Subject: Automatic cart for pump inserts

We overhaul large vertical pumps and build most of our own field equipment. We need a battery-driven automatic transfer cart, shaped like a portal, with a ring seat in which a pump insert hangs by its flange. We plan 20 carts a year, looked after by our own depots.

An insert weighs up to 2,000 kg. Its flange is 1,150 mm across, 5 to 15 mm thick and flat underneath. The body below is 900 mm round with two flats 650 mm apart, and hangs 500 mm deep. A 200 mm long lug on each flat makes it 770 mm over the lugs, which end 45 mm below the flange. The centre of gravity is no higher than the flange and within 50 mm of its axis. Pipe stubs stand on the flange at varying angles, so the holding points must move round in steps of 20° or less. A crane lowers the insert from above. Fitters must reach the hanging insert from both sides, through openings at least 650 mm wide and 550 mm high.

The cart must drive ahead, drive sideways and turn on the spot, by radio or along floor tape. We want 25 m/min ahead, slopes of 2° with full load, and four hours of mixed work per charge. Our halls are dry, and their floors are up to 20 mm out of plane under a cart.

Everything included, it may be 1.7 m long, 1.65 m wide and 0.9 m high, without the insert and the hand-held transmitter. We lift it empty with a 1,000 kg hoist. Our docking chargers (48 V, 30 A) have two brushes, one 53 mm above the other, centred 442 mm above the floor, at the cart's side. People walk in these halls, so ISO 3691-4 applies.

Tyres wear out on site. A fitter must be able to change a driven one with hand tools, a puller and a jack, leaving the drive in the cart. Please aim for a build cost of EUR 45,000 per cart.

---

**What each wheel has to carry**

I allow 850 kg for the cart, so 2,850 kg stands on the floor. With four wheels that is 2,850 × 9.81 / 4 = 7.0 kN each. An insert 50 mm off centre, a 2° slope and a stop at 1 m/s² shift weight between the wheels. Together they add up to 4 kN to the worst one, a rear wheel in a sideways stop, so I reckon with 11 kN on a wheel.

The openings at both sides set the form: two box legs, front and rear, joined by a shallow deck and two beams. The tunnel is 750 mm wide and 615 mm high. Each beam is a closed box about 125 mm deep. Half the insert's weight at mid-span gives 9.8 kN × 0.75 m / 4 = 1.8 kN m, and on a section modulus of about 117 cm³ that is 16 MPa. Strength therefore doesn't set the plate. I use 6 mm S235 for legs and beams, which welds easily and keeps the large cut-outs stiff, and 8 mm S355 for the deck. At 20 carts a year, laser-cut and bent sheet needs no tooling. Castings would need patterns, which the price can't carry.

**Standing on an uneven floor**

To drive ahead, sideways and on the spot, at least two wheels must both steer and drive. Four such units would grip better, but they double the motors, reducers and servo drives, which are among the dearest things on board. I put two units on one diagonal, front left and rear right, and bought twin-wheel castors on the other two corners.

Four wheels fixed to a stiff frame would leave one in the air on a floor 20 mm out of plane, and it could be a driven one. Springs would let the load sway under the crane. So the front unit and front castor sit at the ends of a rocker with equal arms of 475 mm. It swings ±1.5°, which takes up 2 × 475 × sin 1.5° = 25 mm. The cart then stands on three points: the two rear wheels and the rocker's pivot. Offset and slope move the centre of gravity about 58 mm, and a stop at 1 m/s² acts like another 67 mm, 125 mm in all. Halfway along the cart the support triangle reaches at least 200 mm to each side, however the rear castor trails, so it doesn't tip.

With the same additions the pivot sees up to 18 kN, on a 40 mm pin in two flanged composite bushes 26 mm long: 9,000 / (40 × 26) = 8.7 MPa. The rocker is two 15 mm S355 cheeks with plates welded between them. Welding moves the gap between the pin's hangers, so shim rings, 3 mm at each end, make it up.

**A driven wheel that turns inside a 313 mm leg**

Rolling resistance of polyurethane tyres and castors I take as 0.045. On a 2° slope the cart needs 28 kN × (0.035 + 0.045) = 2.24 kN, or 112 N m at each 200 mm wheel. A 750 W servo motor gives 2.39 N m. Through 75:1 at 90% that is 160 N m, and 3,000 rpm becomes 40 rpm, which is 25 m/min. The lightest driven wheel, with about 5 kN on it, still grips with 3 kN at a friction of 0.6.

The motor stands upright on the steering axis, so it takes no width. A 25:1 right-angle reducer sits above the wheel, and its output lies 162 mm above the axle. A chain could bridge that, but it needs tensioning and has slack at each reversal. I use three gears of module 2 in a closed, greased case: 22, 37 and 66 teeth. At the 320 N m peak the tooth force is 320 / 0.066 = 4.85 kN. The inner 6206 bearing then sees about 8 kN, against a static rating of about 11 kN.

The case is one side of the fork. The other is a cheek held by two M10 screws from below, facing the wheel cover. With the leg jacked up, cover and cheek come off, and a puller draws the wheel. The tyre is pressed onto a steel hub, so a depot can replace it or carry spare wheels.

Turning a standing wheel takes roughly 0.6 × 11 kN × 80 mm / 4 = 130 N m. A 400 W motor with an 80:1 reducer and a 5:1 gear pair gives 45 × 5 × 0.9 = 200 N m. The reducer sets that limit, not the motor. The large gear is also the crown of the fork and holds a crossed roller bearing. At peak pull that bearing carries 3.2 kN × 349 mm = 1.1 kN m of tilt with the wheel load, about 20 kN equivalent against 135 kN static. The turning unit sweeps a 286 mm circle, which leaves 13 mm to each leg wall.

A crossed roller bearing wants a flat seat, and a welded pad isn't flat. The bearing's plate is therefore ground and bears on the pad at four milled lands, each with a peelable shim.

Steering covers ±110°. With wheels that reverse, that reaches every direction, so I need no slip rings. The traction motor's two cables lie in a coil on a shelf, and clips at both ends keep the pull off the plugs.

**Seating a thin flange on a large weldment**

The seat is too large to face on the mill after welding. A phenolic ring, 12 mm thick, lies on a 2 mm stainless shim over 3 mm of resin, poured level under a master ring. The insert presses on it with about 19,600 N / 106,000 mm² = 0.18 MPa. The ring lies in a 1,156 mm well, 5 mm below the surrounding pad, so even the thinnest flange is centred by the well's wall. The opening is 950 mm round with flats 700 mm apart, and a notch in each flat takes a lug.

Four clamps hold the flange. They fit any of 20 tapped holes, 18° apart, and slide back 26 mm to clear the well for the crane.

**Power, people and assembly**

On the level, traction takes 1.26 kN × 0.42 m/s = 530 W, or about 700 W from the battery. With 200 W for electronics, four hours use 3.6 kWh. A 48 V, 100 Ah pack holds 4.8 kWh. It slides into the rear leg through a hatch, and the servo drives sit in the front leg. Battery cables cross in the far beam, and the rear motors' cables in the near one.

Three laser scanners watch the front, the rear with the left side, and the right side. From 0.42 m/s the cart stops in 0.42² / 2 = 0.09 m plus reaction, about 0.13 m, inside a 0.6 m field. A rubber safety edge backs this up at each end. The rear one lies over the battery's hatch, and three screws beside the hatch hold its rail on 2 mm spacers. The charging strips stay dead until the cart has docked.

The legs are welded first, then joined by beams, deck and pad, and painted. The rocker goes in from below, and its pin is pushed in through the front end. Each drive unit is built on the bench and bolted up from below, followed by castors, electrics and seat.

**Against the brief**

- Payload 2,000 kg: not shown yet, with about 9 kN on the worst wheel in steady travel. A sideways stop at 1 m/s² would briefly put about 11 kN on a driven tyre rated for 10.8 kN. Sideways stops are therefore ramped at 0.8 m/s², which gives 9 + 0.8 × 2 = 10.6 kN and takes about 11 mm more from the 0.3 m/s allowed sideways; that is to be tested. It is only 2% under the rating, on an estimated centre of gravity, so the wheel loads must first be worked out from the cart's real weights. If they come out higher, it needs a gentler ramp or a stronger tyre.
- Insert and side openings: met; the flange has 3 mm of play all round, the notches measure 794 mm across and reach 59 mm below the flange for lugs of 770 and 45 mm, and the tunnel is 750 × 615 mm.
- Holding steps: met, at 18° for flanges of 5 to 15 mm. At the four holes on the cart's axes, the clamp's heel screw takes up 595 + 26 + 6 = 627 mm from the centre, so the pad reaches 630 mm there. At 620 mm the screw would stand half off the pad's edge, and thicker flanges would have four gaps of 36°.
- Size: met, at 1,578 mm long with a safety edge at both ends, 1,496 mm wide over the lifting rings and 817 mm high over the clamp screws.
- Mass: met by estimate, 850 kg.
- Speed and slope: met by calculation, 25 m/min and 112 of 160 N m.
- Directions and control: met by layout; tape following is to be tested.
- Four hours: to be tested.
- Floor: met; 25 mm, or 23 mm when the front castor's trail points inward and shortens that arm to 415 mm.
- Charger: met; the strips lie at 53 mm pitch, centred at 442 mm.
- ISO 3691-4: to be tested, once the performance level of each safety function has been worked out. The rear scanner leaves a narrow wedge along the rear end unseen, where the cart could back or swing into someone. That end therefore has a safety edge like the front one, and moves at no more than 0.2 m/s in backing and in turning on the spot. The cart then stops in 0.2² / 2 = 0.02 m plus 0.02 m of reaction, and the edge gives 64 mm. Over the 2 mm hatch this makes the cart 1,400 + 88 + 90 = 1,578 mm long, and the edge must come off before the battery can.
- Tyre change: to be tested. The opening is 207 mm wide for a 200 mm wheel and sits 13 mm off its centre, so the wheel has to be shifted on its way out. On site the whole wheel is changed; pressing a new tyre onto its hub is depot work.
- Cost: not costed; that takes quotes for the bought parts and hours for the made ones. Two drive units instead of four, bought castors and reducers, and laser-cut plate serve it.

Two weak spots remain. The gear case hangs 18 mm above the floor, lower than the 40 mm of the legs. I still have to ask you for the highest sill on the cart's routes; if the case can't pass it, the case must be raised. The wheel's pull also twists the rocker's neck, so I give the cheeks a 40 mm throat radius there and will inspect those welds first. Their stress and fatigue life aren't worked out yet, and must be before release.

design.py (build123d, millimetres) builds the pieces and their assembly, and ends with product, the parts list, where each made piece names the folder of its shop programs. Its other words: bodies: what moves as one, the first standing still; joins: how the copies of a body hold; joints: a tree, each at 0 in the pose drawn; stops: copies that meet at the end of a range; couples: gears, screws, belts and cables; rolls: how it runs on the floor; cables: drawn only; order: each copy with the way it comes from, and how far; show: about six seconds of the product at work; along: threaded on before the wire is fixed; carries: the load of its use; yearly: how many are made in a year; spec: the ratings, loads, sizes and flows of such a product; drives: what moves each axis; tools: tool points with their payload. Part 1 of 5:

FILE: design.py
"""Portal-frame transfer AGV with a ring seat: two steer-drive units on one diagonal, two castors on the other.

It stands on three points: the rear leg's two wheels, and the pivot of a rocker that carries the front leg's two.
+x is forward. Pieces of a leg are drawn as they stand in the front leg; the rear leg is turned by 180 degrees.
"""
import math
from functools import cache

from build123d import *


# ---------------------------------------------------------------- body
LENGTH, WIDTH, SPAN = 1400, 1350, 750
END_X, SIDE_Y, TUNNEL_X = LENGTH / 2, WIDTH / 2, SPAN / 2
CLEARANCE, BEAM_Z, DECK_Z = 40, 615, 740
CORNER, DECK_ROUND = 40, 6
EDGE_BREAK = 0.4  # ground at 45 degrees on the cut edges that a hand meets, before they are painted
WALL, BEND_R, LIP = 6, 8, 60  # leg plate, its inside bend radius, and its return into the tunnel
DECK_T, RIB_T, PAD_T = 8, 8, 20  # deck, diaphragms and wheel pads
UNDER_DECK = DECK_Z - DECK_T
ROOM_X0, ROOM_X1, ROOM_Y = TUNNEL_X + WALL, END_X - WALL, SIDE_Y - WALL
ROOM_W, LEG_X = ROOM_X1 - ROOM_X0, (TUNNEL_X + END_X) / 2
BEAM_W = 133
BEAM_X, BEAM_Y = TUNNEL_X + WALL + BEND_R, SIDE_Y - BEAM_W
SHELL_LINE = [(TUNNEL_X, LIP - SIDE_Y), (TUNNEL_X, -SIDE_Y), (END_X - CORNER, -SIDE_Y), (END_X, CORNER - SIDE_Y),
              (END_X, SIDE_Y - CORNER), (END_X - CORNER, SIDE_Y), (TUNNEL_X, SIDE_Y), (TUNNEL_X, SIDE_Y - LIP)]
CHANNEL_LINE = [(0, 0), (BEAM_W - WALL, 0), (BEAM_W - WALL, UNDER_DECK - BEAM_Z)]
DIAPHRAGM_Y, BAY_WALL_Y, RIB_Y, RIB_H = 222, -322, 400, 82
BULKHEAD_Y = 100  # it shuts the front leg's cabinet off from the drive unit
FLOOR_Z, FLOOR_T, LEDGE_W, LEDGE_T = 50, 8, 30, 12  # bolted floor of the battery's bay
BAY_Y, BAY_L = (BAY_WALL_Y + RIB_T + DIAPHRAGM_Y) / 2, DIAPHRAGM_Y - BAY_WALL_Y - RIB_T
LEDGE_PITCH = 120
RIB_WINDOW = (ROOM_W - 44, RIB_H - 36), 12  # size and corner radius
CABLE_WINDOW, CABLE_WINDOW_Z, AIR_WINDOW, AIR_WINDOW_Z = ((ROOM_W - 60, 160), 20), 635, ((ROOM_W - 80, 90), 20), 475  # in diaphragm and bulkhead
LEAD_WINDOW, LEAD_WINDOWS = ((36, 56), 12), [(660, -315), (LEG_X, -62)]  # in the cabinet's floor
GROMMET_D, GROMMET_BORE = 14, 6  # where a scanner's cable enters the frame
PLUG_Y, PLUG_Z, PLUG_D = -60, 120, 50

# ---------------------------------------------------------------- ring seat
PAD_FLAT, PAD_SIDE, PAD_H, PAD_R = 630, 256, 30, 30  # on the axes a clamp's heel screw reaches 627
PAD_BLEND = 10
PAD_Z = DECK_Z + PAD_H
WELL_R, WELL_T = 578, 8
WELL_GAP = 3  # the root gap round the well plate takes up the slope of the pad's plasma cut
OPENING_R, OPENING_X = 475, 350
NOTCH_LONG, NOTCH_SHORT, NOTCH_W, NOTCH_R, NOTCH_Z = 190, 115, 47, 6, 706
BLOCK_L, BLOCK_W, BLOCK_H = 410, 55, 34  # the block that carries a notch
SILL_Z = 640
RING_OUT, RING_IN, RING_T = 576, 544, 12
SHIM_IN, SHIM_T = 513, 2
BEDDING_T = 3  # the seat is too large to be faced on the mill, so it is levelled on poured resin
RING_Z = DECK_Z + WELL_T + BEDDING_T + SHIM_T
RING_SCREW_R, RING_SCREWS = 559, 12
CLAMP_R, CLAMP_HOLES, CLAMP_START, CLAMPS = 595, 20, -18, 4
CLAMP_T, CLAMP_W, CLAMP_TAIL, CLAMP_NECK, CLAMP_NOSE, CLAMP_HEAD = 20, 30, 42, 20, 42, 54
FLANGE_T = (PAD_Z - RING_Z - RING_T, 15)  # thinnest and thickest flange that the clamps take
CLAMP_LIFT = FLANGE_T[1] - FLANGE_T[0]
CLAMP_HEEL, CLAMP_BACK = 26, 26  # a heel screw levels the clamp, and a slot lets it back clear of the well
CLAMP_WASHER, LOCK_WASHER = (13, 24, 2.5), (13.1, 21.1, 2.5)  # ISO 7089 and DIN 127 B under a clamp screw's head

# ---------------------------------------------------------------- fittings and covers
LIFT_X, LIFT_Z, LIFT_EYE = 486, 671, 48
LIFT_BOSS_D, LIFT_BOSS_L, LIFT_THREAD = 50, 30, 20
GUSSET_T, GUSSET_DEEP, GUSSET_TIP = 12, 48, 11  # it ties a boss to the deck and its rib
BEZEL_X, BEZEL_Z, REAR_STOP_Z = 231, 672, 520
BEZEL_D, BEZEL_CUP, BEZEL_PCD, BEZEL_DEEP, BEZEL_T = 100, 76, 88, 36, 3
PANEL_HOLE, NUT_BACK = 22.3, 2  # IEC 60947-5-1 mounting hole, and where its ring nut lies on a 2 mm panel
KEY_Y, ENABLE_Y = -120, -240  # key switch and enable button on the front end
LAMP_Z, LAMP_L, LAMP_W, LAMP_H, LAMP_PITCH = 636, 135, 24, 8, 120
LAMP_LEDS, LED_PITCH, LED_D = 12, 8, 6
LAMP_NOSE = 8  # the grommet of its lead
POCKET_Z, POCKET_H, POCKET_DEEP, POCKET_T, POCKET_EDGE = 508, 210, 60, 3, 9
NARROW_POCKET, WIDE_POCKET = (471, 87), (599, 96)  # x and width
AERIAL_PITCH, AERIAL_DEEP = 26, 38
NICHE_H, NICHE_FROM = 12, 26  # the aerials' nuts lie in it, so that a pocket goes in with its aerials on
FAN_X, FAN_Z, FAN_SIDE, FAN_T, FAN_PITCH = (460, 592), 340, 110, 25, 94
CRADLE_H, CRADLE_RIM, FAN_PLAY = 40, 7, 0.3  # the fans stand in it while they are screwed on
GRILLE_R, GRILLE_SLOT, GRILLE_FROM, GRILLE_ARC, GRILLE_EYE = (21, 34, 47), 6, 23, 44, 11
SLOT_X, SLOT_Z, SLOT_H = 612, 210, 60
SLOT_Y, SLOT_BACK = -400, 642  # the slot's end, and its back wall behind the flare
SLIT_Y, SLIT_W = SLOT_Y - 4, 0.25  # a relief cut under the slot, which lies across two bends; it is welded shut
CABINET_Z = SLOT_Z + SLOT_H  # the cabinet's floor is the slot's roof
SCANNER_W, SCANNER_BODY, SCANNER_HEAD, SCANNER_PITCH, SCANNER_THREAD = 80, 45, 45, 48, 12  # it scans halfway up its head
SCANNER_SOCKET, SCANNER_PLUG = (14, 12), 20  # its M12 socket, and the hole that the plug needs
BRACKET_T, BRACKET_W, BRACKET_H, BRACKET_AXIS, BRACKET_EDGE, BRACKET_ROW, BRACKET_PITCH = 4, 112, 45, 48, 10, 28, 96
# ISO 3691-4 asks that a person who lies on the floor, 200 high, is seen. The front scanner dips out of its slot, and is under 200 from 30 ahead of the safety edge
SCANNER_Y, SCANNER_Z, SCANNER_TILT = -525, 164, 12
SCANNER_WAY, SCANNER_DROP = BRACKET_W / 2 + 4, 24  # its window in the front end: half the width, and the depth under the bracket's bend
# The near side's scanner hangs behind the near beam, above the portal and outside the opening. It looks down through the portal, and is under 200 from 240 out
TUNNEL_SCANNER_X, TUNNEL_SCANNER_Z, TUNNEL_TILT, TUNNEL_LEAD = 245, 670, 45, 45
# The third hangs under the castor pad, inside the rear left corner, and looks along the rear end and the far side through a slot
CORNER_INSET, CORNER_SLOT_H, CORNER_SLOT_Y = 54, 40, -335
SLOT_LINE = [(SLOT_X, -ROOM_Y), (SLOT_BACK, SLOT_BACK - SLOT_X - ROOM_Y), (SLOT_BACK, SCANNER_Y + SCANNER_WAY)]
CHARGE_X, CHARGE_Z = 520, 442
CHARGE_L, CHARGE_W, CHARGE_H, CHARGE_R, CHARGE_RIM, CHARGE_TOP_L, CHARGE_TOP_W = 280, 122, 20, 4, 5, 176, 86
STRIP_L, STRIP_W, STRIP_T, STRIP_R, STRIP_PITCH, STRIP_SCREW = 166, 25, 5, 3.5, 53, 64
TERMINAL_WINDOW, LUG_T, LUG_REACH, LUG_TUBE = (156, 28), 2, 20.5, 6.8  # the wall is cut away behind each strip's nuts and cable lug
SLEEVE, SLEEVE_HOLE = (6.4, 12, 21), 12.5  # a copper sleeve stands free in the insulator between strip and lug, so no plastic lies in the screw's grip
LUG_WASHER, DISC, DISC_H = (6.4, 18, 1.6), (6.4, 14, 1.5), 1.85  # ISO 7093 washer, and DIN 6796 conical washer, which 3 kN press down from 2 high
GROOVE_Y, GROOVE_W, GROOVE_DEEP, CHARGE_SINK, STRIP_PROUD, STRIP_PLAY = 10, 4, 4, (13, 8), 0.5, 0.2
COVER_T = 2
COVER_X, COVER_Z0, COVER_Z1, COVER_CUT, COVER_WRAP = 402, 42, 292, (55, 64), 50
COVER_SCREWS = [(459, 277), (416, 233), (412, 66)]
WRAP_SCREW_Z, WRAP_SCREW_OFF = (59, 279), 9
COVER_LAP, WHEEL_WAY = 30, (421, 628)  # a cover's lap over its opening, and the way out of a drive wheel
HATCH_X1, HATCH_Z0, HATCH_WAY, HATCH_WAY_AT = 650, 146, (150, 48), (545, 238)  # behind this hatch lie the corner scanner's plug and screws
HATCH_SCREWS = [*COVER_SCREWS[:2], (COVER_X + 12, HATCH_Z0 + 12), (HATCH_X1 - 12, HATCH_Z0 + 12), (HATCH_X1 - 12, COVER_SCREWS[0][1])]
BLANK_X, BLANK_SIZE = 528, (175, 130)
DOOR_Y, DOOR_Z, DOOR_SIZE, DOOR_EDGE, DOOR_CORNER = 360, 452.5, (480, 305), 10, 55
CABINET_Y, CABINET_SIZE = -247.5, (665, 305)
EDGE_Z, EDGE_L, EDGE_OUT, EDGE_H = 70, 1260, 88, 50
EDGE_SCREW_Y, EDGE_LEAD_Y = (-540, -270, 0, 270, 540), -305
# The rear edge lies over the battery's hatch, above its lower screws. It is screwed on beside the hatch, and two holes of its rail stay empty
REAR_EDGE_Z, REAR_EDGE_SCREW_Y, EDGE_LEAD_X, EDGE_SPACER_D = 80, (-540, 270, 540), 652, 14
RADIO_AT, RADIO_TURN = (537, 570), -45
RADIO_FOOT, RADIO_RIM, RADIO_H, RADIO_BAND = (345, 138), (372, 168), 112, 26
GUARD_X, GUARD_T, BAR_Y, BAR_Z, BAR_D = 164, 24, 106, 165, 17
RADIO_RECESS, RADIO_KNOB_Z, BAR_STUDS, STRAP_EYE = 22, 32, (-122, -75, 75, 122), 10
RADIO_LIP, RADIO_BARREL, BAR_SOCKET = 6, 13, 10

# ---------------------------------------------------------------- steer-drive unit, about its steering axis
WHEEL_Y = 475
WHEEL_D, WHEEL_W, HUB_D, HUB_BORE, HUB_HOLE_R, HUB_HOLE_D = 200, 80, 140, 35, 48, 24
HUB_FLANGE, HUB_KNURL = 148, (0, 28)  # the tyre's band is pressed over a straight knurl onto a shoulder
AXLE_Z, AXLE_D, COLLAR_D = WHEEL_D / 2, 30, 39
BEARING_D, BEARING_W = 62, 16  # 6206 in H7 seats: the gear case's locates the axle, the cheek's floats
RETAINER_D, RETAINER_T, RETAINER_PCD = 92, 4, 78
FORK_Y, FORK_TOP, FORK_HALF, CHEEK_T, CHEEK_R = 45, 315, 62, 30, 42
EAR_X, EAR_T, EAR_HOLE = 70, 20, 58  # the cheek is bolted on from below by two ears
CASE_R, CASE_WALL, CASE_T, CASE_COVER_T = 82, 19.5, 60, 12
MODULE, AXLE_TEETH, IDLER_TEETH, PINION_TEETH, GEAR_W = 2, 66, 37, 22, 26
BACKLASH, GEAR_ROOM = 0.1, 2.5
GEAR_Y = FORK_Y + CASE_WALL + 1
IDLER_Z = AXLE_Z + MODULE * (AXLE_TEETH + IDLER_TEETH) / 2
PINION_Z = IDLER_Z + MODULE * (IDLER_TEETH + PINION_TEETH) / 2
IDLER_PIN, IDLER_BUSH, IDLER_BUSH_L, IDLER_FLOAT, IDLER_PLAY = 25, 28, 25, 0.2, 0.03
IDLER_SEAT, IDLER_HEAD, IDLER_HEAD_T, COVER_SEAT = 36, 42, 2.5, 10
BEARING_RELIEF, SHAFT_HOLE, PILOT_DEEP, REDUCER_GRIP = 54, 40, 3.5, 12
CASE_THREAD, CROWN_THREAD, CROWN_PIN_HOLE, END_THREAD, STOP_THREAD = (4, 11), (10, 22), (8, 11), (6, 16), (8, 14)  # size and depth
CASE_SCREWS = [(0, 24), *[(s * x, z) for x, z in ((66, 62), (65, 138), (54, 215), (50, 280)) for s in (-1, 1)]]
CASE_PIN_AT = (56, 182)  # dowels of the gear cover
CROWN_Y, CROWN_SCREW_X, CROWN_PIN_X = 68, 45, 22  # screws and dowels of the gear case
PIN_SLOT = (10, 8.03)  # length and width: of each pair of the gear case's dowels, one meets a hole and the other a slot that points at it
ANGLE_RATIO, ANGLE_SIDE, ANGLE_PILOT, ANGLE_PCD, ANGLE_SHAFT, ANGLE_H = 25, 90, 68, 80, 20, 148
ANGLE_SHOULDER, PINION_BOSS = 10, 36
STEER_MODULE, STEER_TEETH, STEER_PINION_TEETH, STEER_RANGE = 2.5, 110, 22, 110
STEER_Y = -STEER_MODULE * (STEER_TEETH + STEER_PINION_TEETH) / 2
CROWN_D, CROWN_H, CROWN_BORE, CROWN_SEAT, CROWN_RELIEF = 260, 43, 108, 20, 192
SLEW_BORE, SLEW_D, SLEW_W, SLEW_PITCH, SLEW_ROLLER = 115, 240, 28, 178, 11.2
SLEW_INNER_PCD, SLEW_OUTER_PCD, SLEW_HOLES, SLEW_SINK = 139, 217, 12, 8.6
SLEW_Z = FORK_TOP + CROWN_SEAT
SPIGOT_D, SPIGOT_T, SPIGOT_BORE, SPIGOT_L = 160, 5, 107, 6
STOP_R, STOP_HEAD, SWITCH_L = 127, 13, 45  # the head of a screw in the gear meets a screw's head at each end, and passes the switch at 0
STOP_ANGLE = STEER_RANGE + 2 * math.degrees(math.asin(STOP_HEAD / 2 / STOP_R))
BASE_Z, BASE_T, BASE_HALF, BASE_TAIL = SLEW_Z + SLEW_W + SPIGOT_T, 19, (135, 152), (55, -215)
BASE_TOP = BASE_Z + BASE_T
BASE_STOCK = 20  # the drive plate is the slewing bearing's seat: both its faces are ground, flat and parallel to 0.02
# It bears on a pad at four milled lands only, each with a shim that is peeled to suit the welded pad, so that the bolts don't twist it
PAD_SHIM, PAD_LAND = (13, 36, 2), (44, 1)
UNDER_PAD = BASE_TOP + PAD_SHIM[2] - PAD_LAND[1]
PLANET_RATIO, PLANET_SIDE, PLANET_PILOT, PLANET_PCD, PLANET_SHAFT, PLANET_H = 80, 70, 60, 75, 16, 92
STEER_PINION_Z, STEER_PINION_W = SLEW_Z - 1, 28
PAD_BOLT_AT, PAD_PIN, PAD_PINS = (115, 123), 10, [(115, 85), (-115, -85)]
PAD_SLOT = (12, 10.03)  # length and width: of a drive unit's two ISO 2338 dowels, one meets a hole in the pad and the other a slot that points at it
PAD_SLOT_ANGLE = math.degrees(math.atan2(PAD_PINS[0][1], PAD_PINS[0][0]))
PAD_TOOLING, PAD_TOOLING_AT = 9, (-115, -55)  # a screw through this hole holds the pad down while the slot is milled
PAD_OPENING, PAD_THROAT, SWITCH_HOLE, KEY_WAY = 160, 130, 32, 9  # ways through a pad for motors, home switch, and the key of the traction motor's collar
TERMINAL_ROOM = (170, 25)  # cut out of the drive pad under the charging terminals
WASHER_D, WASHER_T = 36, 6
# Servo motors: flange, body length, pilot, screw circle, screw, shaft, shaft length, brake length.
TRACTION_MOTOR, STEERING_MOTOR = (80, 120, 70, 90, 6, 19, 35, 38), (60, 95, 50, 70, 5, 14, 30, 32)
MOTOR_FLANGE, ENCODER_H, COLLAR_WALL, RELEASE_L = 8, 26, 12, 50
MOTOR_PLUGS, PLUG_OUT, PLUG_UNDER = (20, 14), 12, 15  # power with brake, and encoder: diameters, and places on the stator's side
PLUG_PLACES = {TRACTION_MOTOR: (12, -15), STEERING_MOTOR: (-8, 11)}
# DIN 6885 keys: width, height, length, depth in the shaft, depth in the hub.
HUB_KEY, GEAR_KEY, PINION_KEY, STEER_KEY = (10, 8, 50, 5, 3.3), (8, 7, 28, 4, 3.3), (6, 6, 28, 3.5, 2.8), (5, 5, 25, 3, 2.3)
GEAR_KEY_TURNS = (0, 180)  # the axle's gear has two keys

# ---------------------------------------------------------------- castors and rocker
CASTOR_H, CASTOR_D, CASTOR_W, CASTOR_TRAIL, CASTOR_TRACK, CASTOR_BOLTS = 190, 150, 50, 60, 76, (120, 160)
CASTOR_PLATE = (CASTOR_BOLTS[0] + 30, CASTOR_BOLTS[1] + 30)
# The rocker's arms are equal, so each wheel carries a quarter of the weight: 7 kN laden. Its swing takes up 25 mm of twist in the floor
PIVOT_Z, ROCKER_SWING, ROCKER_T, ROCKER_GAP = 170, 1.5, 15, CASTOR_PLATE[0]
ROCKER_LOW, ROCKER_BACK, ROCKER_TOP, ROCKER_END, ROCKER_REACH = 115, 255, 500, 440, 155  # heights of a cheek's edges, and half the length of its pad
THROAT_R, THROAT_W, THROAT_LOW, ROCKER_KNEE = 40, 50, 260, 190  # a cheek's lower edge, which is in tension, sweeps round into the pad's underside
WEB_L, TIE_AT, NECK_AT, NECK_SLOPE = 230, (-200, 200), (174, 250), 50  # the two webs between the cheeks
PIVOT_D, PIVOT_PLAY, PIVOT_FLOAT, PIVOT_OUT, PIVOT_THREAD = 40, 0.05, 0.25, 14, (10, 20)
BUSH_D, BUSH_L, BUSH_FLANGE, BUSH_T = 44, 26, 53, 2  # flanged composite bush 40 x 44 x 26
HANGER_W, HANGER_T, HANGER_LOW, HUB_TUBE = 140, 20, 60, (42, 70)
HANGER_SEAT = PIVOT_D + 0.2  # the pin lies still in it under the cart's weight; the play takes up what welding shifts
PIVOT_SHIM, PIVOT_SHIMS = (PIVOT_D + 0.06, 50, 1), 3  # DIN 988 rings at each end, chosen down to 0.1: they take up 3 a side of what welding makes of the hangers' gap
ROCKER_HUB_L = ROOM_W - 2 * (HANGER_T + PIVOT_SHIMS * PIVOT_SHIM[2] + PIVOT_FLOAT + BUSH_T)
KEEPER, KEEPER_DEEP, KEEPER_PLAY, KEEPER_PITCH = (80, 30, 6), 8, 0.2, 50  # a plate in a slot of the pin
ROCKER_STOP, ROCKER_STOP_Y = (50, 15), 613
ROCKER_STOP_Z = PIVOT_Z + (WHEEL_Y + ROCKER_REACH) * math.sin(math.radians(ROCKER_SWING)) + (ROCKER_END - PIVOT_Z) * math.cos(math.radians(ROCKER_SWING))

# ---------------------------------------------------------------- electrics
BATTERY, BATTERY_X, BATTERY_EARS, BATTERY_EAR_Z = (275, 440, 210), -12, (462, 60), 90
BATTERY_PORTS, BATTERY_NICHE, LUG_PLATE = (-40, -16, 30), (60, 150, 60), (46, 120, 10)  # plus, minus and data in their niche, and a lug for the ears
BATTERY_WAY, BATTERY_WAY_Z = (490, 218), 166  # the pack slides out through the rear end
BATTERY_HATCH = (BATTERY_WAY[0] + 40, BATTERY_WAY[1] + 34)
ISOLATOR_AT, ISOLATOR_D, ISOLATOR_DEEP, ISOLATOR_OUT, ISOLATOR_PITCH, ISOLATOR_STUDS = (-420, 255), 58, 75, 32, 56, (18, 0, -18)  # in the rear end
SOCKET_AT, SOCKET_D, SOCKET_DEEP, SOCKET_PITCH = (-520, 255), 40, 45, 44  # for a charger's lead
CAMERA_W, CAMERA_H, CAMERA_PITCH = 70, 50, 90  # it reads codes on the floor
BOSS_D, BOSS_L, BOSS_THREAD, PLATE_T, PLATE_EDGE = 20, 15, 6, 4, 15
PLATE_X = ROOM_X0 + BOSS_L + PLATE_T
CONTROL_SIZE, POWER_SIZE = (600, 250), (390, 250)
DRIVE_Y, DRIVE_SIZE, DRIVE_PITCH = (-490, -435, -380, -325), (46, 150, 110), 166
RAIL_Y, RAIL_Z, RAIL_L, RAIL_W, RAIL_H, RAIL_PITCH = -119.5, 510, 340, 35, 7.5, 130  # EN 60715 top-hat rail
# Devices on the rail: y, width, height, depth.
TERMINALS, CONVERTER, RELAY = (-262, 50, 90, 52), (-216, 40, 100, 100), (-172, 45, 100, 110)
CONTROLLER, RECEIVER, BRAKE_RELAY = (-93, 110, 90, 70), (-7, 60, 90, 60), (35.5, 22.5, 90, 110)
BOARD_Y, BOARD_Z, BOARD_SIZE, BOARD_HOLES, BOARD_T, BOARD_LIFT, BOARD_PLUG_H = -150, 390, (140, 90), (130, 80), 1.6, 8, 7
BOARD_PLUGS = {"supply": (-50, 34), "inputs": (-20, 34), "logic": (18, 34), "sensors": (45, 34),
               "lamps": (-43, -34), "fans": (-10, -34), "sounder": (23, -34)}
MINUS_AT, FUSE_AT, CONTACTOR_AT, PRECHARGE_AT, BRANCH_AT = (-480, 510), (-380, 510), [(-260, 510), (-380, 395)], (-260, 430), (-480, 395)
POWER_PITCH, STUD_PITCH, STUD_TOP, BOOT_D = 72, 32, 66, 17  # fixing screws of those parts, and their studs in insulating boots
STRAP_AT = (136, 0)
# A traction motor's two cables: each has a DIN 3016 clip of its own size on the motor and on the inner wall, and between them they lie in a coil on a shelf
LOOP_CABLES, CLIP_BAND, CLIP_W, CLIP_REACH, CLIP_LEGS, CLIP_THREAD = (12, 6), 2.8, 15, 10, 2.2, (6, 10)
SHELF_Z, SHELF_T, SHELF_HOLE, SHELF_MOUTH, SHELF_REACH, SHELF_NOTCH = 550, 4, 150, 110, (100, -118), 40
CLIP_Y, CLIP_Z = 400, SHELF_Z + 25

PITCH = {3: 0.5, 4: 0.7, 5: 0.8, 6: 1, 8: 1.25, 10: 1.5, 12: 1.75, 20: 2.5}
CLEAR = {3: 3.4, 4: 4.5, 5: 5.5, 6: 6.6, 8: 9, 10: 11, 12: 13.5, 20: 22}
HEAD_ROOM = {6: 11, 10: 18}
PRESS, RUNNING, SEAT = 0.04, 0.05, 0.01  # on a shaft: a press fit, a running fit, a k5 bearing seat
UP, DOWN, FROM_CORNER = (Align.CENTER, Align.CENTER, Align.MIN), (Align.CENTER, Align.CENTER, Align.MAX), (Align.MIN,) * 3
CUT = Mode.SUBTRACT


# ================================================================ patterns and places
def corners(across, along):
    return [(sx * across / 2, sy * along / 2) for sx in (-1, 1) for sy in (-1, 1)]


def polar(radius, degrees):
    return radius * math.cos(math.radians(degrees)), radius * math.sin(math.radians(degrees))


def ring_of(radius, count, start=0):
    return [polar(radius, start + 360 * k / count) for k in range(count)]


def rim(size, edge, columns, rows):
    """Screws evenly spaced round the rim of a cover."""
    w, h = size[0] - 2 * edge, size[1] - 2 * edge
    return [(w * (i / (columns - 1) - 0.5), h * (j / (rows - 1) - 0.5)) for i in range(columns) for j in range(rows) if i in (0, columns - 1) or j in (0, rows - 1)]


def spots(places, points, z=0):
    """The points of a pattern, at each of some places."""
    return [place * Pos(x, y, z) for place in places for x, y in points]


def upright(x, y, z, out):
    """A place on an upright wall: z out of the wall, y up."""
    return Location(Plane((x, y, z), x_dir=(-out[1], out[0], 0), z_dir=(*out, 0)))


def on_side(sign, x, z):
    return upright(x, sign * SIDE_Y, z, (0, sign))


def on_end(y, z):
    return upright(END_X, y, z, (1, 0))


def on_corner(sign, z):
    return upright(END_X - CORNER / 2, sign * (SIDE_Y - CORNER / 2), z, (1, sign))


def on_plate(y, z):
    return upright(PLATE_X, y, z, (1, 0))


def on_axle(y, z, turn=0):
    """A place in the fork: z along the axle, x up."""
    return Location(Plane((0, y, z), x_dir=(0, 0, 1), z_dir=(0, 1, 0))) * Rot(0, 0, turn)


def hung(place, up):
    """A scanner bracket's place on an upright wall: x out of the wall, y up or down."""
    out = Plane(place).z_dir
    return Location(Plane(place.position, x_dir=out, z_dir=out.cross(Vector(0, 0, up))))


def along_leg(x, y=0, z=0):
    """A place for a plate that stands along a leg: z forward, y up."""
    return upright(x, y, z, (1, 0))


def keyed(place, diameter, key, along):
    """A key's place in the shaft that stands at place."""
    return place * Location(Plane((diameter / 2 - key[3], 0, along), x_dir=(0, 0, 1), z_dir=(1, 0, 0)))


FLIP, REAR = Rot(180, 0, 0), Rot(0, 0, 180)
LEGS = [Pos(), REAR]
UNITS = [leg * Pos(LEG_X, WHEEL_Y) for leg in LEGS]
CASTORS = [Pos(LEG_X, -WHEEL_Y), Pos(-LEG_X, WHEEL_Y)]
PAD_BOLTS = corners(2 * PAD_BOLT_AT[0], 2 * PAD_BOLT_AT[1])
CROWN_SCREWS = [(s * CROWN_SCREW_X, CROWN_Y) for s in (-1, 1)]
CHEEK_SCREWS = [(s * EAR_HOLE, -FORK_Y - CHEEK_T / 2) for s in (-1, 1)]
CROWN_PINS = [(s * x, y) for x, y in ((CROWN_PIN_X, CROWN_Y), (EAR_HOLE, CROWN_PIN_HOLE[0] / 2 - FORK_Y)) for s in (-1, 1)]  # the first two stand in the gear case; the cheek is pushed against the last two
RETAINER_SCREWS = ring_of(RETAINER_PCD / 2, 4, 45)
KEEPER_Z = PIVOT_D / 2 - KEEPER_DEEP + KEEPER[1] / 2
KEEPER_SCREWS = [(s * KEEPER_PITCH / 2, KEEPER_Z) for s in (-1, 1)]
CAMERA_SCREWS = [(s * CAMERA_PITCH / 2, 0) for s in (-1, 1)]
BRACKET_SCREWS = [(s * BRACKET_PITCH / 2, -BRACKET_ROW) for s in (-1, 1)]  # from a hanging bracket's bend
SCANNER_SCREWS = corners(SCANNER_PITCH, SCANNER_PITCH)
SLOT_SCANNER, TUNNEL_SCANNER = along_leg(SLOT_BACK, SCANNER_Y, SCANNER_Z), upright(TUNNEL_SCANNER_X, -BEAM_Y, TUNNEL_SCANNER_Z, (0, 1))
CORNER_SCANNER = Pos(END_X - CORNER_INSET, CORNER_INSET - SIDE_Y, CASTOR_H) * Rot(0, 0, -45) * FLIP
SLOT_SCREWS = spots([SLOT_SCANNER * Rot(0, 0, 180)], BRACKET_SCREWS)
MOTOR_CLIP = upright(TRACTION_MOTOR[0] / 2 + PLUG_OUT - LOOP_CABLES[0] / 2 - CLIP_BAND, PLUG_PLACES[TRACTION_MOTOR][0] - LOOP_CABLES[0] / 2 - CLIP_REACH, 8, (1, 0))  # on the brake
NEAR_CHANNEL = Location(Plane((-TUNNEL_X, -ROOM_Y, BEAM_Z), x_dir=(0, 1, 0), z_dir=(1, 0, 0)))
STOP_SCREWS = [polar(STOP_R, 90 + s * STOP_ANGLE) for s in (1, -1)]
BEZEL_SCREWS = ring_of(BEZEL_PCD / 2, 4)
LAMP_SCREWS = [(0, -LAMP_PITCH / 2), (0, LAMP_PITCH / 2)]
DOOR_SCREWS = [p for x, y in ((DOOR_CORNER, DOOR_EDGE), (DOOR_EDGE, DOOR_CORNER)) for p in corners(DOOR_SIZE[0] - 2 * x, DOOR_SIZE[1] - 2 * y)]  # a pair at each corner
CABINET_SCREWS, BLANK_SCREWS = rim(CABINET_SIZE, DOOR_EDGE, 4, 2), rim(BLANK_SIZE, DOOR_EDGE, 2, 2)
HATCH_AT = on_end(BAY_Y, BATTERY_WAY_Z)
BATTERY_HATCH_SCREWS = rim(BATTERY_HATCH, DOOR_EDGE - 1, 3, 2)
SWITCH_SCREWS = [*spots([on_end(*ISOLATOR_AT)], corners(ISOLATOR_PITCH, ISOLATOR_PITCH)), *spots([on_end(*SOCKET_AT)], corners(SOCKET_PITCH, SOCKET_PITCH))]
WRAP_SCREWS = [on_corner(1, z) * Pos(-WRAP_SCREW_OFF, 0) for z in WRAP_SCREW_Z]
FLOOR_SCREWS = [(i * LEDGE_PITCH, s * (BAY_L - LEDGE_W) / 2) for s in (-1, 1) for i in (-1, 0, 1)]
CHARGE_SCREWS = [(-STRIP_SCREW, 0), (STRIP_SCREW, 0)]
STRIPS = [(0, STRIP_PITCH / 2), (0, -STRIP_PITCH / 2)]
STRIP_SCREWS = [(x, y) for _, y in STRIPS for x, _ in CHARGE_SCREWS]
RAIL_SCREWS = [(i * RAIL_PITCH, 0) for i in (-1, 0, 1)]
DRIVE_SCREWS = [(0, -DRIVE_PITCH / 2), (0, DRIVE_PITCH / 2)]
POWER_SCREWS = [(-POWER_PITCH / 2, 0), (POWER_PITCH / 2, 0)]
POWER_PARTS = [MINUS_AT, FUSE_AT, *CONTACTOR_AT, PRECHARGE_AT, BRANCH_AT]
CONTROL_FIXINGS, POWER_FIXINGS = rim(CONTROL_SIZE, PLATE_EDGE, 2, 2), rim(POWER_SIZE, PLATE_EDGE, 2, 2)
CLAMP_PLACES = [Rot(0, 0, CLAMP_START + 360 * k / CLAMPS) * Pos(CLAMP_R, 0, PAD_Z) for k in range(CLAMPS)]


def pocket_screws(width):
    return rim((width, POCKET_H), POCKET_EDGE, 2, 3)


def pocket_body(width):
    return width - 2 * POCKET_EDGE - 12, POCKET_H - 2 * POCKET_EDGE - 10


# ================================================================ sketches and features that pieces share
def bent(line, thickness, radius):
    """The section of a sheet whose outer face follows line, which turns left at each bend."""
    ways = [(Vector(b) - Vector(a)).normalized() for a, b in zip(line, line[1:])]
    lefts = [Vector(-w.Y, w.X) for w in ways]
    inside = [Vector(p) + (a + b) * (thickness / (1 + a.dot(b))) for p, a, b in zip(line, [lefts[0], *lefts], [*lefts, lefts[-1]])]
    with BuildSketch() as section:
        with BuildLine():
            FilletPolyline(*line, radius=radius + thickness)
            FilletPolyline(*inside, radius=radius)
            Line(line[0], inside[0])
            Line(line[-1], inside[-1])
        make_face()
    return section.sketch


def outline(points, radius=0, plane=Plane.XY):
    with BuildSketch(plane) as shape:
        with BuildLine():
            Polyline(*points, close=True)
        make_face()
        if radius:
            fillet(shape.vertices(), radius)
    return shape.sketch


def turned(profile):
    """The half section (r, z) of a round piece."""
    return outline(profile, plane=Plane.XZ)


def sleeve(bore, outside, length, edge=0.5, z=0):
    """The half section of a ring with all four edges chamfered."""
    a, b, top = bore / 2, outside / 2, z + length
    return [(a + edge, z), (b - edge, z), (b, z + edge), (b, top - edge), (b - edge, top), (a + edge, top), (a, top - edge), (a, z + edge)]


def leg_room(y0, y1, x0=ROOM_X0):
    """The inside of a leg in plan, from y0 to y1."""
    cut = CORNER - WALL * (2 - math.sqrt(2))
    half = [(ROOM_X0, ROOM_Y), (ROOM_X1 - cut, ROOM_Y), (ROOM_X1, ROOM_Y - cut)]
    whole = outline([*half, *[(x, -y) for x, y in half[::-1]]], BEND_R)
    with BuildSketch() as room:
        add(whole)
        with Locations((x0, y0)):
            Rectangle(ROOM_W, y1 - y0, align=Align.MIN, mode=Mode.INTERSECT)
    return room.sketch


def notch():
    """One of the two notches in the flats of the opening, in plan."""
    run = (NOTCH_LONG - NOTCH_SHORT) / NOTCH_W * 10
    half = [(OPENING_X - 10, NOTCH_LONG + run), (OPENING_X + NOTCH_W, NOTCH_SHORT)]
    with BuildSketch() as shape:
        Polygon(*[(x, -y) for x, y in half], *half[::-1], align=None)
        fillet(shape.vertices().group_by(Axis.X)[-1], NOTCH_R)
    return shape.sketch


def opening():
    one = notch()
    with BuildSketch() as shape:
        Circle(OPENING_R)
        Rectangle(2 * OPENING_X, WIDTH, mode=Mode.INTERSECT)
        with PolarLocations(0, 2):
            add(one)
    return shape.sketch


def lobed(radius, top):
    """A side of the fork: round about the axle and square at the top, seen along the axle."""
    reach = math.hypot(FORK_HALF, top)
    touch = polar(radius, math.degrees(math.atan2(top, FORK_HALF) - math.acos(radius / reach)))
    with BuildSketch() as shape:
        with BuildLine():
            Polyline(touch, (FORK_HALF, top), (-FORK_HALF, top), (-touch[0], touch[1]))
            ThreePointArc((-touch[0], touch[1]), (0, -radius), touch)
        make_face()
    return shape.sketch


def tip_d(module, teeth):
    return module * (teeth + 2)


def toothed(module, teeth):
    """A 20 degree involute spur gear with a tooth on +x."""
    pitch = module * teeth / 2
    base, tip, root = pitch * math.cos(math.radians(20)), pitch + module + 0.2, pitch - 1.25 * module
    involute = lambda r: math.sqrt(r * r / base / base - 1) - math.acos(base / r)
    half = lambda r: math.degrees((math.pi * module / 2 - BACKLASH) / 2 / pitch + involute(pitch) - involute(r))
    foot, step = max(base, root), 360 / teeth
    flank = [(r, half(r)) for r in (foot, (foot + tip) / 2, tip)]
    arc = lambda *points: Edge.make_three_point_arc(*[polar(r, a) for r, a in points])
    tooth = [arc(*[(r, side * a) for r, a in flank]) for side in (-1, 1)]
    tooth += [arc((tip, -half(tip)), (tip, 0), (tip, half(tip))), arc((root, half(foot)), (root, step / 2), (root, step - half(foot)))]
    tooth += [Edge.make_line(polar(root, side * half(foot)), polar(foot, side * half(foot))) for side in (-1, 1) if foot > root]
    return Face(Wire.combine([edge.rotate(Axis.Z, k * step) for k in range(teeth) for edge in tooth])[0])


def cut_teeth(module, teeth, z0, z1):
    gaps = Face(Wire.make_circle(tip_d(module, teeth) / 2 + 1), [toothed(module, teeth).outer_wire()])
    extrude(Pos(0, 0, z0) * gaps, z1 - z0, dir=(0, 0, 1), mode=CUT)


def hub_keyway(bore, key, turn=0):
    with Locations(Rot(0, 0, turn)):
        Box(bore / 2 + key[4], key[0], 400, align=(Align.MIN, Align.CENTER, Align.CENTER), mode=CUT)


def shaft_keyway(diameter, key, along, turn=0):
    with BuildSketch(Plane(keyed(Rot(0, 0, turn), diameter, key, along)), mode=Mode.PRIVATE) as slot:
        SlotOverall(key[2], key[0])
    extrude(slot.sketch, key[1], dir=(*polar(1, turn), 0), mode=CUT)


def sink(diameter, depth):
    Cylinder(diameter / 2, depth, align=DOWN, mode=CUT)


def tapped(size, depth):
    """A blind tapped hole, drilled three pitches deeper than its thread."""
    sink(size, depth)
    sink(round(size - PITCH[size], 1), depth + 3 * PITCH[size])


def through(places, diameter, depth=WALL + 1):
    with Locations(*places):
        Hole(diameter / 2, depth)


def window(places, size, radius, depth=WALL + 1):
    with BuildSketch(*[Plane(place) for place in places], mode=Mode.PRIVATE) as shape:
        RectangleRounded(*size, radius)
    extrude(shape.sketch, depth, both=True, mode=CUT)


def less(size, margin):
    return size[0] - 2 * margin, size[1] - 2 * margin


def cover_shape(x0, x1, z0, z1):
    """A wheel cover or its opening in x and z: the upper corner toward the tunnel is cut off."""
    return [(x0, z0), (x1, z0), (x1, z1), (x0 + COVER_CUT[0], z1), (x0, z1 - COVER_CUT[1])]


def side_plane(y):
    return Plane((0, y, 0), x_dir=(1, 0, 0), z_dir=(0, -1, 0))


# ================================================================ welded frame
def leg_shell():
    """What both legs share: the bent plate, its wheel opening, and the holes of lamps and lifting rings."""
    with BuildPart() as shell:
        extrude(Pos(0, 0, CLEARANCE) * bent(SHELL_LINE, WALL, BEND_R), UNDER_DECK - CLEARANCE, dir=(0, 0, 1))
        with Locations((0, -SIDE_Y, BEAM_Z)):
            Box(BEAM_X, WIDTH, DECK_Z, align=FROM_CORNER, mode=CUT)
        way_in = cover_shape(*WHEEL_WAY, 0, COVER_Z1 - COVER_LAP)
        extrude(outline(way_in, 8, side_plane(SIDE_Y)), WALL + 1, both=True, mode=CUT)
        window([on_end(DOOR_Y, DOOR_Z)], less(DOOR_SIZE, 2 * DOOR_EDGE), 10)
        through([on_side(s, LIFT_X, LIFT_Z) for s in (-1, 1)], CLEAR[LIFT_THREAD])
        lamps = [on_corner(s, LAMP_Z) for s in (-1, 1)]
        through(lamps, LAMP_NOSE + 0.5)
        through(spots(lamps, LAMP_SCREWS), 4)
        through([*[on_side(1, *p) for p in COVER_SCREWS], *WRAP_SCREWS, *spots([on_end(DOOR_Y, DOOR_Z)], DOOR_SCREWS)], 5)
    return shell.part


def bezel_seat(places):
    through(places, BEZEL_CUP + 0.6)
    through(spots(places, BEZEL_SCREWS), 4)


def make_front_shell():
    with BuildPart() as shell:
        add(leg_shell())
        with Locations((SLOT_X, SLOT_Y - SIDE_Y, SLOT_Z)):
            Box(END_X, SIDE_Y, SLOT_H, align=FROM_CORNER, mode=CUT)
        with Locations((END_X, SLIT_Y, SLOT_Z)):
            Box(4 * WALL, SLIT_W, SLOT_Z, align=DOWN, mode=CUT)
        window([on_end(SCANNER_Y, SLOT_Z)], (2 * SCANNER_WAY, 2 * (SLOT_Z - SCANNER_Z + SCANNER_DROP)), 3)
        through([on_end(0, PIVOT_Z)], PIVOT_D + 2)
        through(spots([on_end(0, PIVOT_Z)], KEEPER_SCREWS), CLEAR[8])
        for x, width in (NARROW_POCKET, WIDE_POCKET):
            window([on_side(-1, x, POCKET_Z)], less(pocket_body(width), -0.5), 8)
            through(spots([on_side(-1, x, POCKET_Z)], pocket_screws(width)), 5)
        fans = [on_side(-1, x, FAN_Z) for x in FAN_X]
        with BuildSketch(*[Plane(fan) for fan in fans]):
            Circle(GRILLE_EYE / 2)
            for radius in GRILLE_R:
                for quarter in range(0, 360, 90):
                    SlotArc(Edge.make_circle(radius, Plane.XY, quarter + GRILLE_FROM, quarter + GRILLE_FROM + GRILLE_ARC), GRILLE_SLOT)
        extrude(amount=WALL + 1, both=True, mode=CUT)
        through(spots(fans, corners(FAN_PITCH, FAN_PITCH)), CLEAR[4])
        window([on_end(CABINET_Y, DOOR_Z)], less(CABINET_SIZE, 2 * DOOR_EDGE), 10)
        through([*spots([on_end(CABINET_Y, DOOR_Z)], CABINET_SCREWS), *[on_end(y, EDGE_Z) for y in EDGE_SCREW_Y]], 5)
        bezel_seat([on_end(y, BEZEL_Z) for y in (0, KEY_Y, ENABLE_Y)])
        through([on_end(EDGE_LEAD_Y, EDGE_Z)], 12)  # M12 x 1.5 cable gland of the safety edge
    return shell.part


def make_rear_shell():
    with BuildPart() as shell:
        add(leg_shell())
        charger, blank, door = on_side(1, CHARGE_X, CHARGE_Z), on_side(-1, BLANK_X, CHARGE_Z), on_end(-DOOR_Y, DOOR_Z)
        window(spots([charger], STRIPS), TERMINAL_WINDOW, 10)
        through(spots([charger], CHARGE_SCREWS), 6)
        window([blank], less(BLANK_SIZE, 2 * DOOR_EDGE), 8)
        window([door], less(DOOR_SIZE, 2 * DOOR_EDGE), 10)
        window([on_side(-1, *HATCH_WAY_AT)], HATCH_WAY, 8)
        with Locations((0, CORNER_SLOT_Y, CASTOR_H - SCANNER_BODY - SCANNER_HEAD / 2)):
            Box(LENGTH, SIDE_Y, CORNER_SLOT_H, align=(Align.MIN, Align.MAX, Align.CENTER), mode=CUT)
        through([*spots([blank], BLANK_SCREWS), *spots([door], DOOR_SCREWS), *[on_side(-1, *p) for p in HATCH_SCREWS]], 5)
        bezel_seat([on_end(0, REAR_STOP_Z)])
        window([HATCH_AT], BATTERY_WAY, 3)
        through([on_end(*ISOLATOR_AT)], ISOLATOR_D + 1)
        through([on_end(*SOCKET_AT)], SOCKET_D + 1)
        through([*spots([HATCH_AT], BATTERY_HATCH_SCREWS), *SWITCH_SCREWS, *[on_end(y, REAR_EDGE_Z) for y in REAR_EDGE_SCREW_Y]], 5)
        through([on_end(-EDGE_LEAD_Y, REAR_EDGE_Z)], 12)  # M12 x 1.5 cable gland of the rear safety edge
    return shell.part


def make_front_inner_wall():
    """Drawn flat: x across the cart, y up from the floor."""
    with BuildPart() as wall:
        with BuildSketch():
            with Locations((0, CLEARANCE)):
                Rectangle(WIDTH - 2 * LIP, UNDER_DECK - CLEARANCE, align=(Align.CENTER, Align.MIN))
            with Locations((0, UNDER_DECK)):
                Rectangle(BLOCK_L, 2 * BLOCK_H, mode=CUT)
            with Locations((-SIDE_Y, UNDER_DECK), (SIDE_Y, UNDER_DECK)):  # cable ways into the beams
                RectangleRounded(2 * (BEAM_W - WALL), 2 * (UNDER_DECK - BEAM_Z - WALL), BEND_R, mode=CUT)
        extrude(amount=WALL)
    return wall.part


def make_rear_inner_wall():
    with BuildPart() as wall:
        add(make_front_inner_wall())
        through([(PLUG_Y, PLUG_Z)], PLUG_D)
    return wall.part


def make_beam_face(bezels):
    with BuildPart() as face:
        with Locations((0, BEAM_Z - BEZEL_Z)):
            Box(2 * BEAM_X, UNDER_DECK - BEAM_Z, WALL, align=(Align.CENTER, Align.MIN, Align.MAX))
        bezel_seat([Pos(x, 0) for x in bezels])
    return face.part

def make_near_beam_face():
    return make_beam_face((-BEZEL_X, BEZEL_X))


def make_far_beam_face():
    return make_beam_face((-BEZEL_X,))


def make_beam_channel():
    with BuildPart() as channel:
        extrude(bent(CHANNEL_LINE, WALL, BEND_R), SPAN, dir=(0, 0, 1))
    return channel.part


def make_near_beam_channel():
    """It carries the tunnel's scanner."""
    seat = NEAR_CHANNEL.inverse() * TUNNEL_SCANNER
    with BuildPart() as channel:
        add(make_beam_channel())
        through(spots([seat], BRACKET_SCREWS), 6)
        through([seat * Pos(0, TUNNEL_LEAD)], GROMMET_D)
    return channel.part


def make_sill():
    with BuildPart() as sill:
        with BuildSketch():
            Rectangle(2 * BEAM_Y, UNDER_DECK - SILL_Z, align=(Align.CENTER, Align.MAX))
            Rectangle(BLOCK_L, 2 * BLOCK_H, mode=CUT)
        extrude(amount=TUNNEL_X - OPENING_X)
    return sill.part


def make_notch_block():
    with BuildPart() as block:
        Box(BLOCK_W, BLOCK_L, BLOCK_H, align=(Align.MIN, Align.CENTER, Align.MAX))
        extrude(Pos(-OPENING_X, 0) * notch(), UNDER_DECK - NOTCH_Z, dir=(0, 0, -1), mode=CUT)
    return block.part


def deck_plan():
    half = SHELL_LINE[2:6]
    return outline([*half, *[(-x, -y) for x, y in half]], WALL + BEND_R)


def make_deck():
    plan, hole = deck_plan(), opening()
    with BuildPart() as deck:
        extrude(plan, DECK_T, dir=(0, 0, 1))
        fillet(deck.edges().group_by(Axis.Z)[-1], DECK_ROUND)
        extrude(hole, DECK_T, dir=(0, 0, 1), mode=CUT)
        through(ring_of(RING_SCREW_R, RING_SCREWS), 14, DECK_T)  # room for the tap
    return deck.part


def make_well_plate():
    with BuildPart() as plate:
        Cylinder(WELL_R - WELL_GAP, WELL_T, align=UP)
        extrude(opening(), WELL_T, dir=(0, 0, 1), mode=CUT)
        through(ring_of(RING_SCREW_R, RING_SCREWS), 8, WELL_T)
    return plate.part


def pad_plan():
    half = [(PAD_SIDE, -PAD_FLAT), (PAD_FLAT, -PAD_SIDE), (PAD_FLAT, PAD_SIDE), (PAD_SIDE, PAD_FLAT)]
    return outline([*half, *[(-x, -y) for x, y in half]], PAD_R)


def make_pad():
    with BuildPart() as pad:
        extrude(pad_plan(), PAD_H, dir=(0, 0, 1))
        Hole(WELL_R, PAD_H)
        through(ring_of(CLAMP_R, CLAMP_HOLES, CLAMP_START), 12, PAD_H)
    return pad.part


def make_pad_cove():
    """Filler, drawn to a cove over the weld at the pad's foot and painted with the frame."""
    plan = pad_plan()
    foot = offset(plan, PAD_BLEND + 0.5)
    with BuildPart() as cove:
        extrude(foot, 0.3, dir=(0, 0, 1))
        extrude(offset(plan, 0.3), PAD_BLEND + 0.5, dir=(0, 0, 1))
        fillet(cove.faces().filter_by(Plane.XY).sort_by(Axis.Z)[1].inner_wires()[0].edges(), PAD_BLEND)
        extrude(plan, PAD_H, dir=(0, 0, 1), mode=CUT)
    return cove.part


def cross_wall(foot):
    """A wall across a leg from foot up to the deck, with its windows."""
    with BuildSketch() as shape:
        with Locations((0, foot)):
            Rectangle(ROOM_W, UNDER_DECK - foot, align=(Align.CENTER, Align.MIN))
        for (size, radius), z in ((CABLE_WINDOW, CABLE_WINDOW_Z), (AIR_WINDOW, AIR_WINDOW_Z)):
            with Locations((0, z)):
                RectangleRounded(*size, radius, mode=CUT)
    return shape.sketch


def make_diaphragm():
    with BuildPart() as plate:
        extrude(cross_wall(FLOOR_Z), RIB_T, dir=(0, 0, 1))
    return plate.part


def make_bulkhead():
    with BuildPart() as plate:
        extrude(cross_wall(CABINET_Z + RIB_T), RIB_T, dir=(0, 0, 1))
        with Locations((OPENING_X - LEG_X, UNDER_DECK)):  # room for the notch block
            Box(2 * BLOCK_W, 2 * BLOCK_H, 2 * RIB_T, mode=CUT)
    return plate.part


def make_cabinet_floor():
    """It shuts the electrics off from the wheels, and stops the rocker's castor end."""
    with BuildPart() as floor:
        extrude(leg_room(-SIDE_Y, BULKHEAD_Y + RIB_T), RIB_T, dir=(0, 0, 1))
        window([Pos(*p) for p in LEAD_WINDOWS], *LEAD_WINDOW, RIB_T)
    return floor.part


def make_fan_cradle():
    with BuildPart() as cradle:
        with BuildSketch():
            with Locations((sum(FAN_X) / 2, CABINET_Z + RIB_T)):
                Rectangle(FAN_X[1] - FAN_X[0] + FAN_SIDE + 2 * CRADLE_RIM, CRADLE_H, align=(Align.CENTER, Align.MIN))
            with Locations(*[(x, FAN_Z) for x in FAN_X]):
                RectangleRounded(FAN_SIDE + 2 * FAN_PLAY, FAN_SIDE + 2 * FAN_PLAY, 3, mode=CUT)
        extrude(amount=WALL)
    return cradle.part


def make_bay_wall():
    with BuildPart() as plate:
        Box(ROOM_W, CASTOR_H + PAD_T + 15 - FLOOR_Z, RIB_T, align=(Align.CENTER, Align.MIN, Align.MIN))
    return plate.part


def make_deck_rib():
    with BuildPart() as rib:
        with BuildSketch():
            Rectangle(ROOM_W, RIB_H)
            RectangleRounded(*RIB_WINDOW[0], RIB_WINDOW[1], mode=CUT)
        extrude(amount=RIB_T / 2, both=True)
    return rib.part


def key_way():
    """With the fork across, a key reaches the traction motor's collar from the door, through the pad."""
    return Pos(0, 0, PINION_Z - UNDER_PAD) * Rot(0, 0, -90) * collar_screw(TRACTION_MOTOR, ANGLE_H)


def unit_seat():
    """What a pad needs for a drive unit, which comes from below."""
    through([(0, 0)], PAD_OPENING, PAD_T)
    Box(PAD_THROAT, WHEEL_Y, PAD_T, align=(Align.CENTER, Align.MAX, Align.MIN), mode=CUT)
    through([(0, STOP_R)], SWITCH_HOLE, PAD_T)
    through(PAD_BOLTS, 12, PAD_T)
    through(PAD_BOLTS, *PAD_LAND)
    through(PAD_PINS[:1], PAD_PIN, PAD_T)
    extrude(pin_slot(PAD_PINS[1], PAD_SLOT, PAD_SLOT_ANGLE), PAD_T, dir=(0, 0, 1), mode=CUT)
    through([PAD_TOOLING_AT], PAD_TOOLING, PAD_T)
    with Locations(key_way()):
        Cylinder(KEY_WAY / 2, ROOM_W, align=UP, mode=CUT)


def make_drive_pad():
    with BuildPart() as pad:
        extrude(Pos(-LEG_X, -WHEEL_Y) * leg_room(DIAPHRAGM_Y + RIB_T, SIDE_Y), PAD_T, dir=(0, 0, 1))
        unit_seat()
        window([Pos(CHARGE_X - LEG_X, ROOM_Y - WHEEL_Y)], (TERMINAL_ROOM[0], 2 * TERMINAL_ROOM[1]), 10, PAD_T)
        through([(EDGE_LEAD_X - LEG_X, -EDGE_LEAD_Y - WHEEL_Y)], GROMMET_D, PAD_T)  # for the rear safety edge's lead
    return pad.part


def make_castor_pad():
    """It carries the rear castor and the corner's scanner."""
    scanner = Pos(-LEG_X, WHEEL_Y, -CASTOR_H) * CORNER_SCANNER
    with BuildPart() as pad:
        extrude(Pos(-LEG_X, WHEEL_Y) * leg_room(-SIDE_Y, BAY_WALL_Y), PAD_T, dir=(0, 0, 1))
        through(corners(*CASTOR_BOLTS), 12, PAD_T)
        through([scanner], SCANNER_PLUG, PAD_T)
        through(spots([scanner], SCANNER_SCREWS), CLEAR[5], PAD_T)
    return pad.part


def make_loop_shelf():
    """The coil of a traction motor's cables slides on it. Its mouth lets a hand reach the plugs and the brake's lever from the door."""
    back, side, (front, tail) = ROOM_X0 - LEG_X, ROOM_Y - WHEEL_Y, SHELF_REACH
    plan = [(back, tail), (front, tail), (front, side), (back + SHELF_NOTCH, side), (back + SHELF_NOTCH, side - SHELF_NOTCH), (back, side - SHELF_NOTCH)]
    with BuildPart() as shelf:
        with BuildSketch() as shape:
            Polygon(*plan, align=None)
            Circle(SHELF_HOLE / 2, mode=CUT)
            Rectangle(ROOM_W, SHELF_MOUTH, align=(Align.MIN, Align.CENTER), mode=CUT)
            fillet([v for v in shape.vertices() if v.X > 1 and v.Y < side - 1], 15)
        extrude(amount=-SHELF_T)
    return shelf.part


def make_floor_ledge():
    with BuildPart() as ledge:
        Box(ROOM_W, LEDGE_W, LEDGE_T, align=UP)
        through([(x, 0) for x, _ in FLOOR_SCREWS[:3]], 8, LEDGE_T)
    return ledge.part


def make_battery_lug():
    width, height, thickness = LUG_PLATE
    with BuildPart() as lug:
        Box(width, height, thickness, align=(Align.MAX, Align.CENTER, Align.MAX))
        through([((BATTERY_EARS[0] - BAY_L) / 2, s * BATTERY_EARS[1] / 2) for s in (-1, 1)], 8, thickness)
    return lug.part


def make_scanner_wall():
    with BuildPart() as wall:
        extrude(Pos(0, 0, SCANNER_Z) * bent(SLOT_LINE, WALL, BEND_R), CABINET_Z - SCANNER_Z, dir=(0, 0, 1))
        through(SLOT_SCREWS, 6)
    return wall.part


def make_scanner_sill():
    """The floor of the slot's corner."""
    behind_wall = outline([(SLOT_X - CORNER, -ROOM_Y - CORNER), *SLOT_LINE[1:], (SLOT_X - CORNER, SLOT_LINE[2][1])], WALL + BEND_R)
    with BuildPart() as sill:
        extrude(leg_room(-SIDE_Y, SCANNER_Y - SCANNER_WAY, SLOT_X), WALL, dir=(0, 0, -1))
        extrude(behind_wall, WALL, dir=(0, 0, -1), mode=CUT)
    return sill.part


def make_lifting_gusset():
    """x is inward from the side wall, y up from the lifting ring's axis."""
    top, end, low = UNDER_DECK - LIFT_Z, ROOM_Y - RIB_Y - RIB_T / 2, 4 - LIFT_BOSS_D / 2
    shape = [(0, top), (0, LIFT_BOSS_D / 2), (LIFT_BOSS_L, LIFT_BOSS_D / 2), (LIFT_BOSS_L, low), (LIFT_BOSS_L + 14, low), (LIFT_BOSS_L + 34, top - GUSSET_DEEP),
             (end, top - GUSSET_TIP), (end, top)]
    with BuildPart() as gusset:
        extrude(outline(shape), GUSSET_T / 2, both=True)
    return gusset.part


LIFT_BOSS_PROFILE = sleeve(LIFT_THREAD, LIFT_BOSS_D, LIFT_BOSS_L)


def make_lifting_boss():
    with BuildPart() as boss:
        revolve(turned(LIFT_BOSS_PROFILE), Axis.Z)
    return boss.part


BOSS_PROFILE = [(BOSS_THREAD / 2, 0), (BOSS_D / 2, 0), (BOSS_D / 2, BOSS_L - 0.5), (BOSS_D / 2 - 0.5, BOSS_L), (BOSS_THREAD / 2, BOSS_L)]


def make_plate_boss():
    with BuildPart() as boss:
        revolve(turned(BOSS_PROFILE), Axis.Z)
    return boss.part


# ================================================================ rocker
def make_rocker_cheek():
    """x is across the cart, y up from the floor. It runs from the castor's foot past the pivot and up over the drive unit's pad.

    The seam across the pad's inner end is welded through, and ground flush with the throat.
    """
    foot, near, far, on_pad = -WHEEL_Y - CASTOR_PLATE[1] / 2, WHEEL_Y - ROCKER_REACH, WHEEL_Y + ROCKER_REACH, UNDER_PAD + PAD_T
    throat = [(near - THROAT_W, THROAT_LOW), (near - THROAT_W, UNDER_PAD), (near, UNDER_PAD)]
    under = [(foot, CASTOR_H), (-330, CASTOR_H), (-60, ROCKER_LOW), (150, ROCKER_LOW), *throat, (near, on_pad), (far, on_pad)]
    over = [(far, ROCKER_END), (far - 40, ROCKER_END), (400, ROCKER_TOP), (ROCKER_KNEE, ROCKER_TOP), (BULKHEAD_Y + 12, ROCKER_BACK), (foot, ROCKER_BACK)]
    with BuildPart() as cheek:
        with BuildSketch() as shape:
            Polygon(*under, *over, align=None)
            fillet([v for v in shape.vertices() if foot < v.X < far - 1 and not UNDER_PAD - 1 < v.Y < on_pad + 1], 25)
            fillet(shape.vertices().sort_by_distance(throat[1])[0], THROAT_R)
            with Locations((0, PIVOT_Z)):
                Circle(HUB_TUBE[1] / 2 + RUNNING, mode=CUT)
        extrude(amount=ROCKER_T)
    return cheek.part


def make_rocker_web():
    with BuildPart() as web:
        Box(ROCKER_GAP, WEB_L, RIB_T, align=UP)
        through(CAMERA_SCREWS, 5, RIB_T)
    return web.part


def make_rocker_foot():
    with BuildPart() as foot:
        Box(*CASTOR_PLATE, PAD_T, align=UP)
        through(corners(*CASTOR_BOLTS), 12, PAD_T)
    return foot.part


def make_rocker_pad():
    with BuildPart() as pad:
        with BuildSketch():
            RectangleRounded(2 * BASE_HALF[0], 2 * ROCKER_REACH, 20)
        extrude(amount=PAD_T)
        unit_seat()
    return pad.part


def rocker_hub_profile(seat=BUSH_D):
    bore, outside, end = HUB_TUBE[0] / 2, HUB_TUBE[1] / 2, ROCKER_HUB_L / 2
    half = [(outside, end - 1), (outside - 1, end), (BUSH_D / 2 + BUSH_T, end), (seat / 2, end - BUSH_T - (BUSH_D - seat) / 2), (seat / 2, end - BUSH_L), (bore, end - BUSH_L)]
    return [*half, *[(r, -z) for r, z in half[::-1]]]


def make_rocker_hub():
    with BuildPart() as hub:
        revolve(turned(rocker_hub_profile()), Axis.Z)
    return hub.part
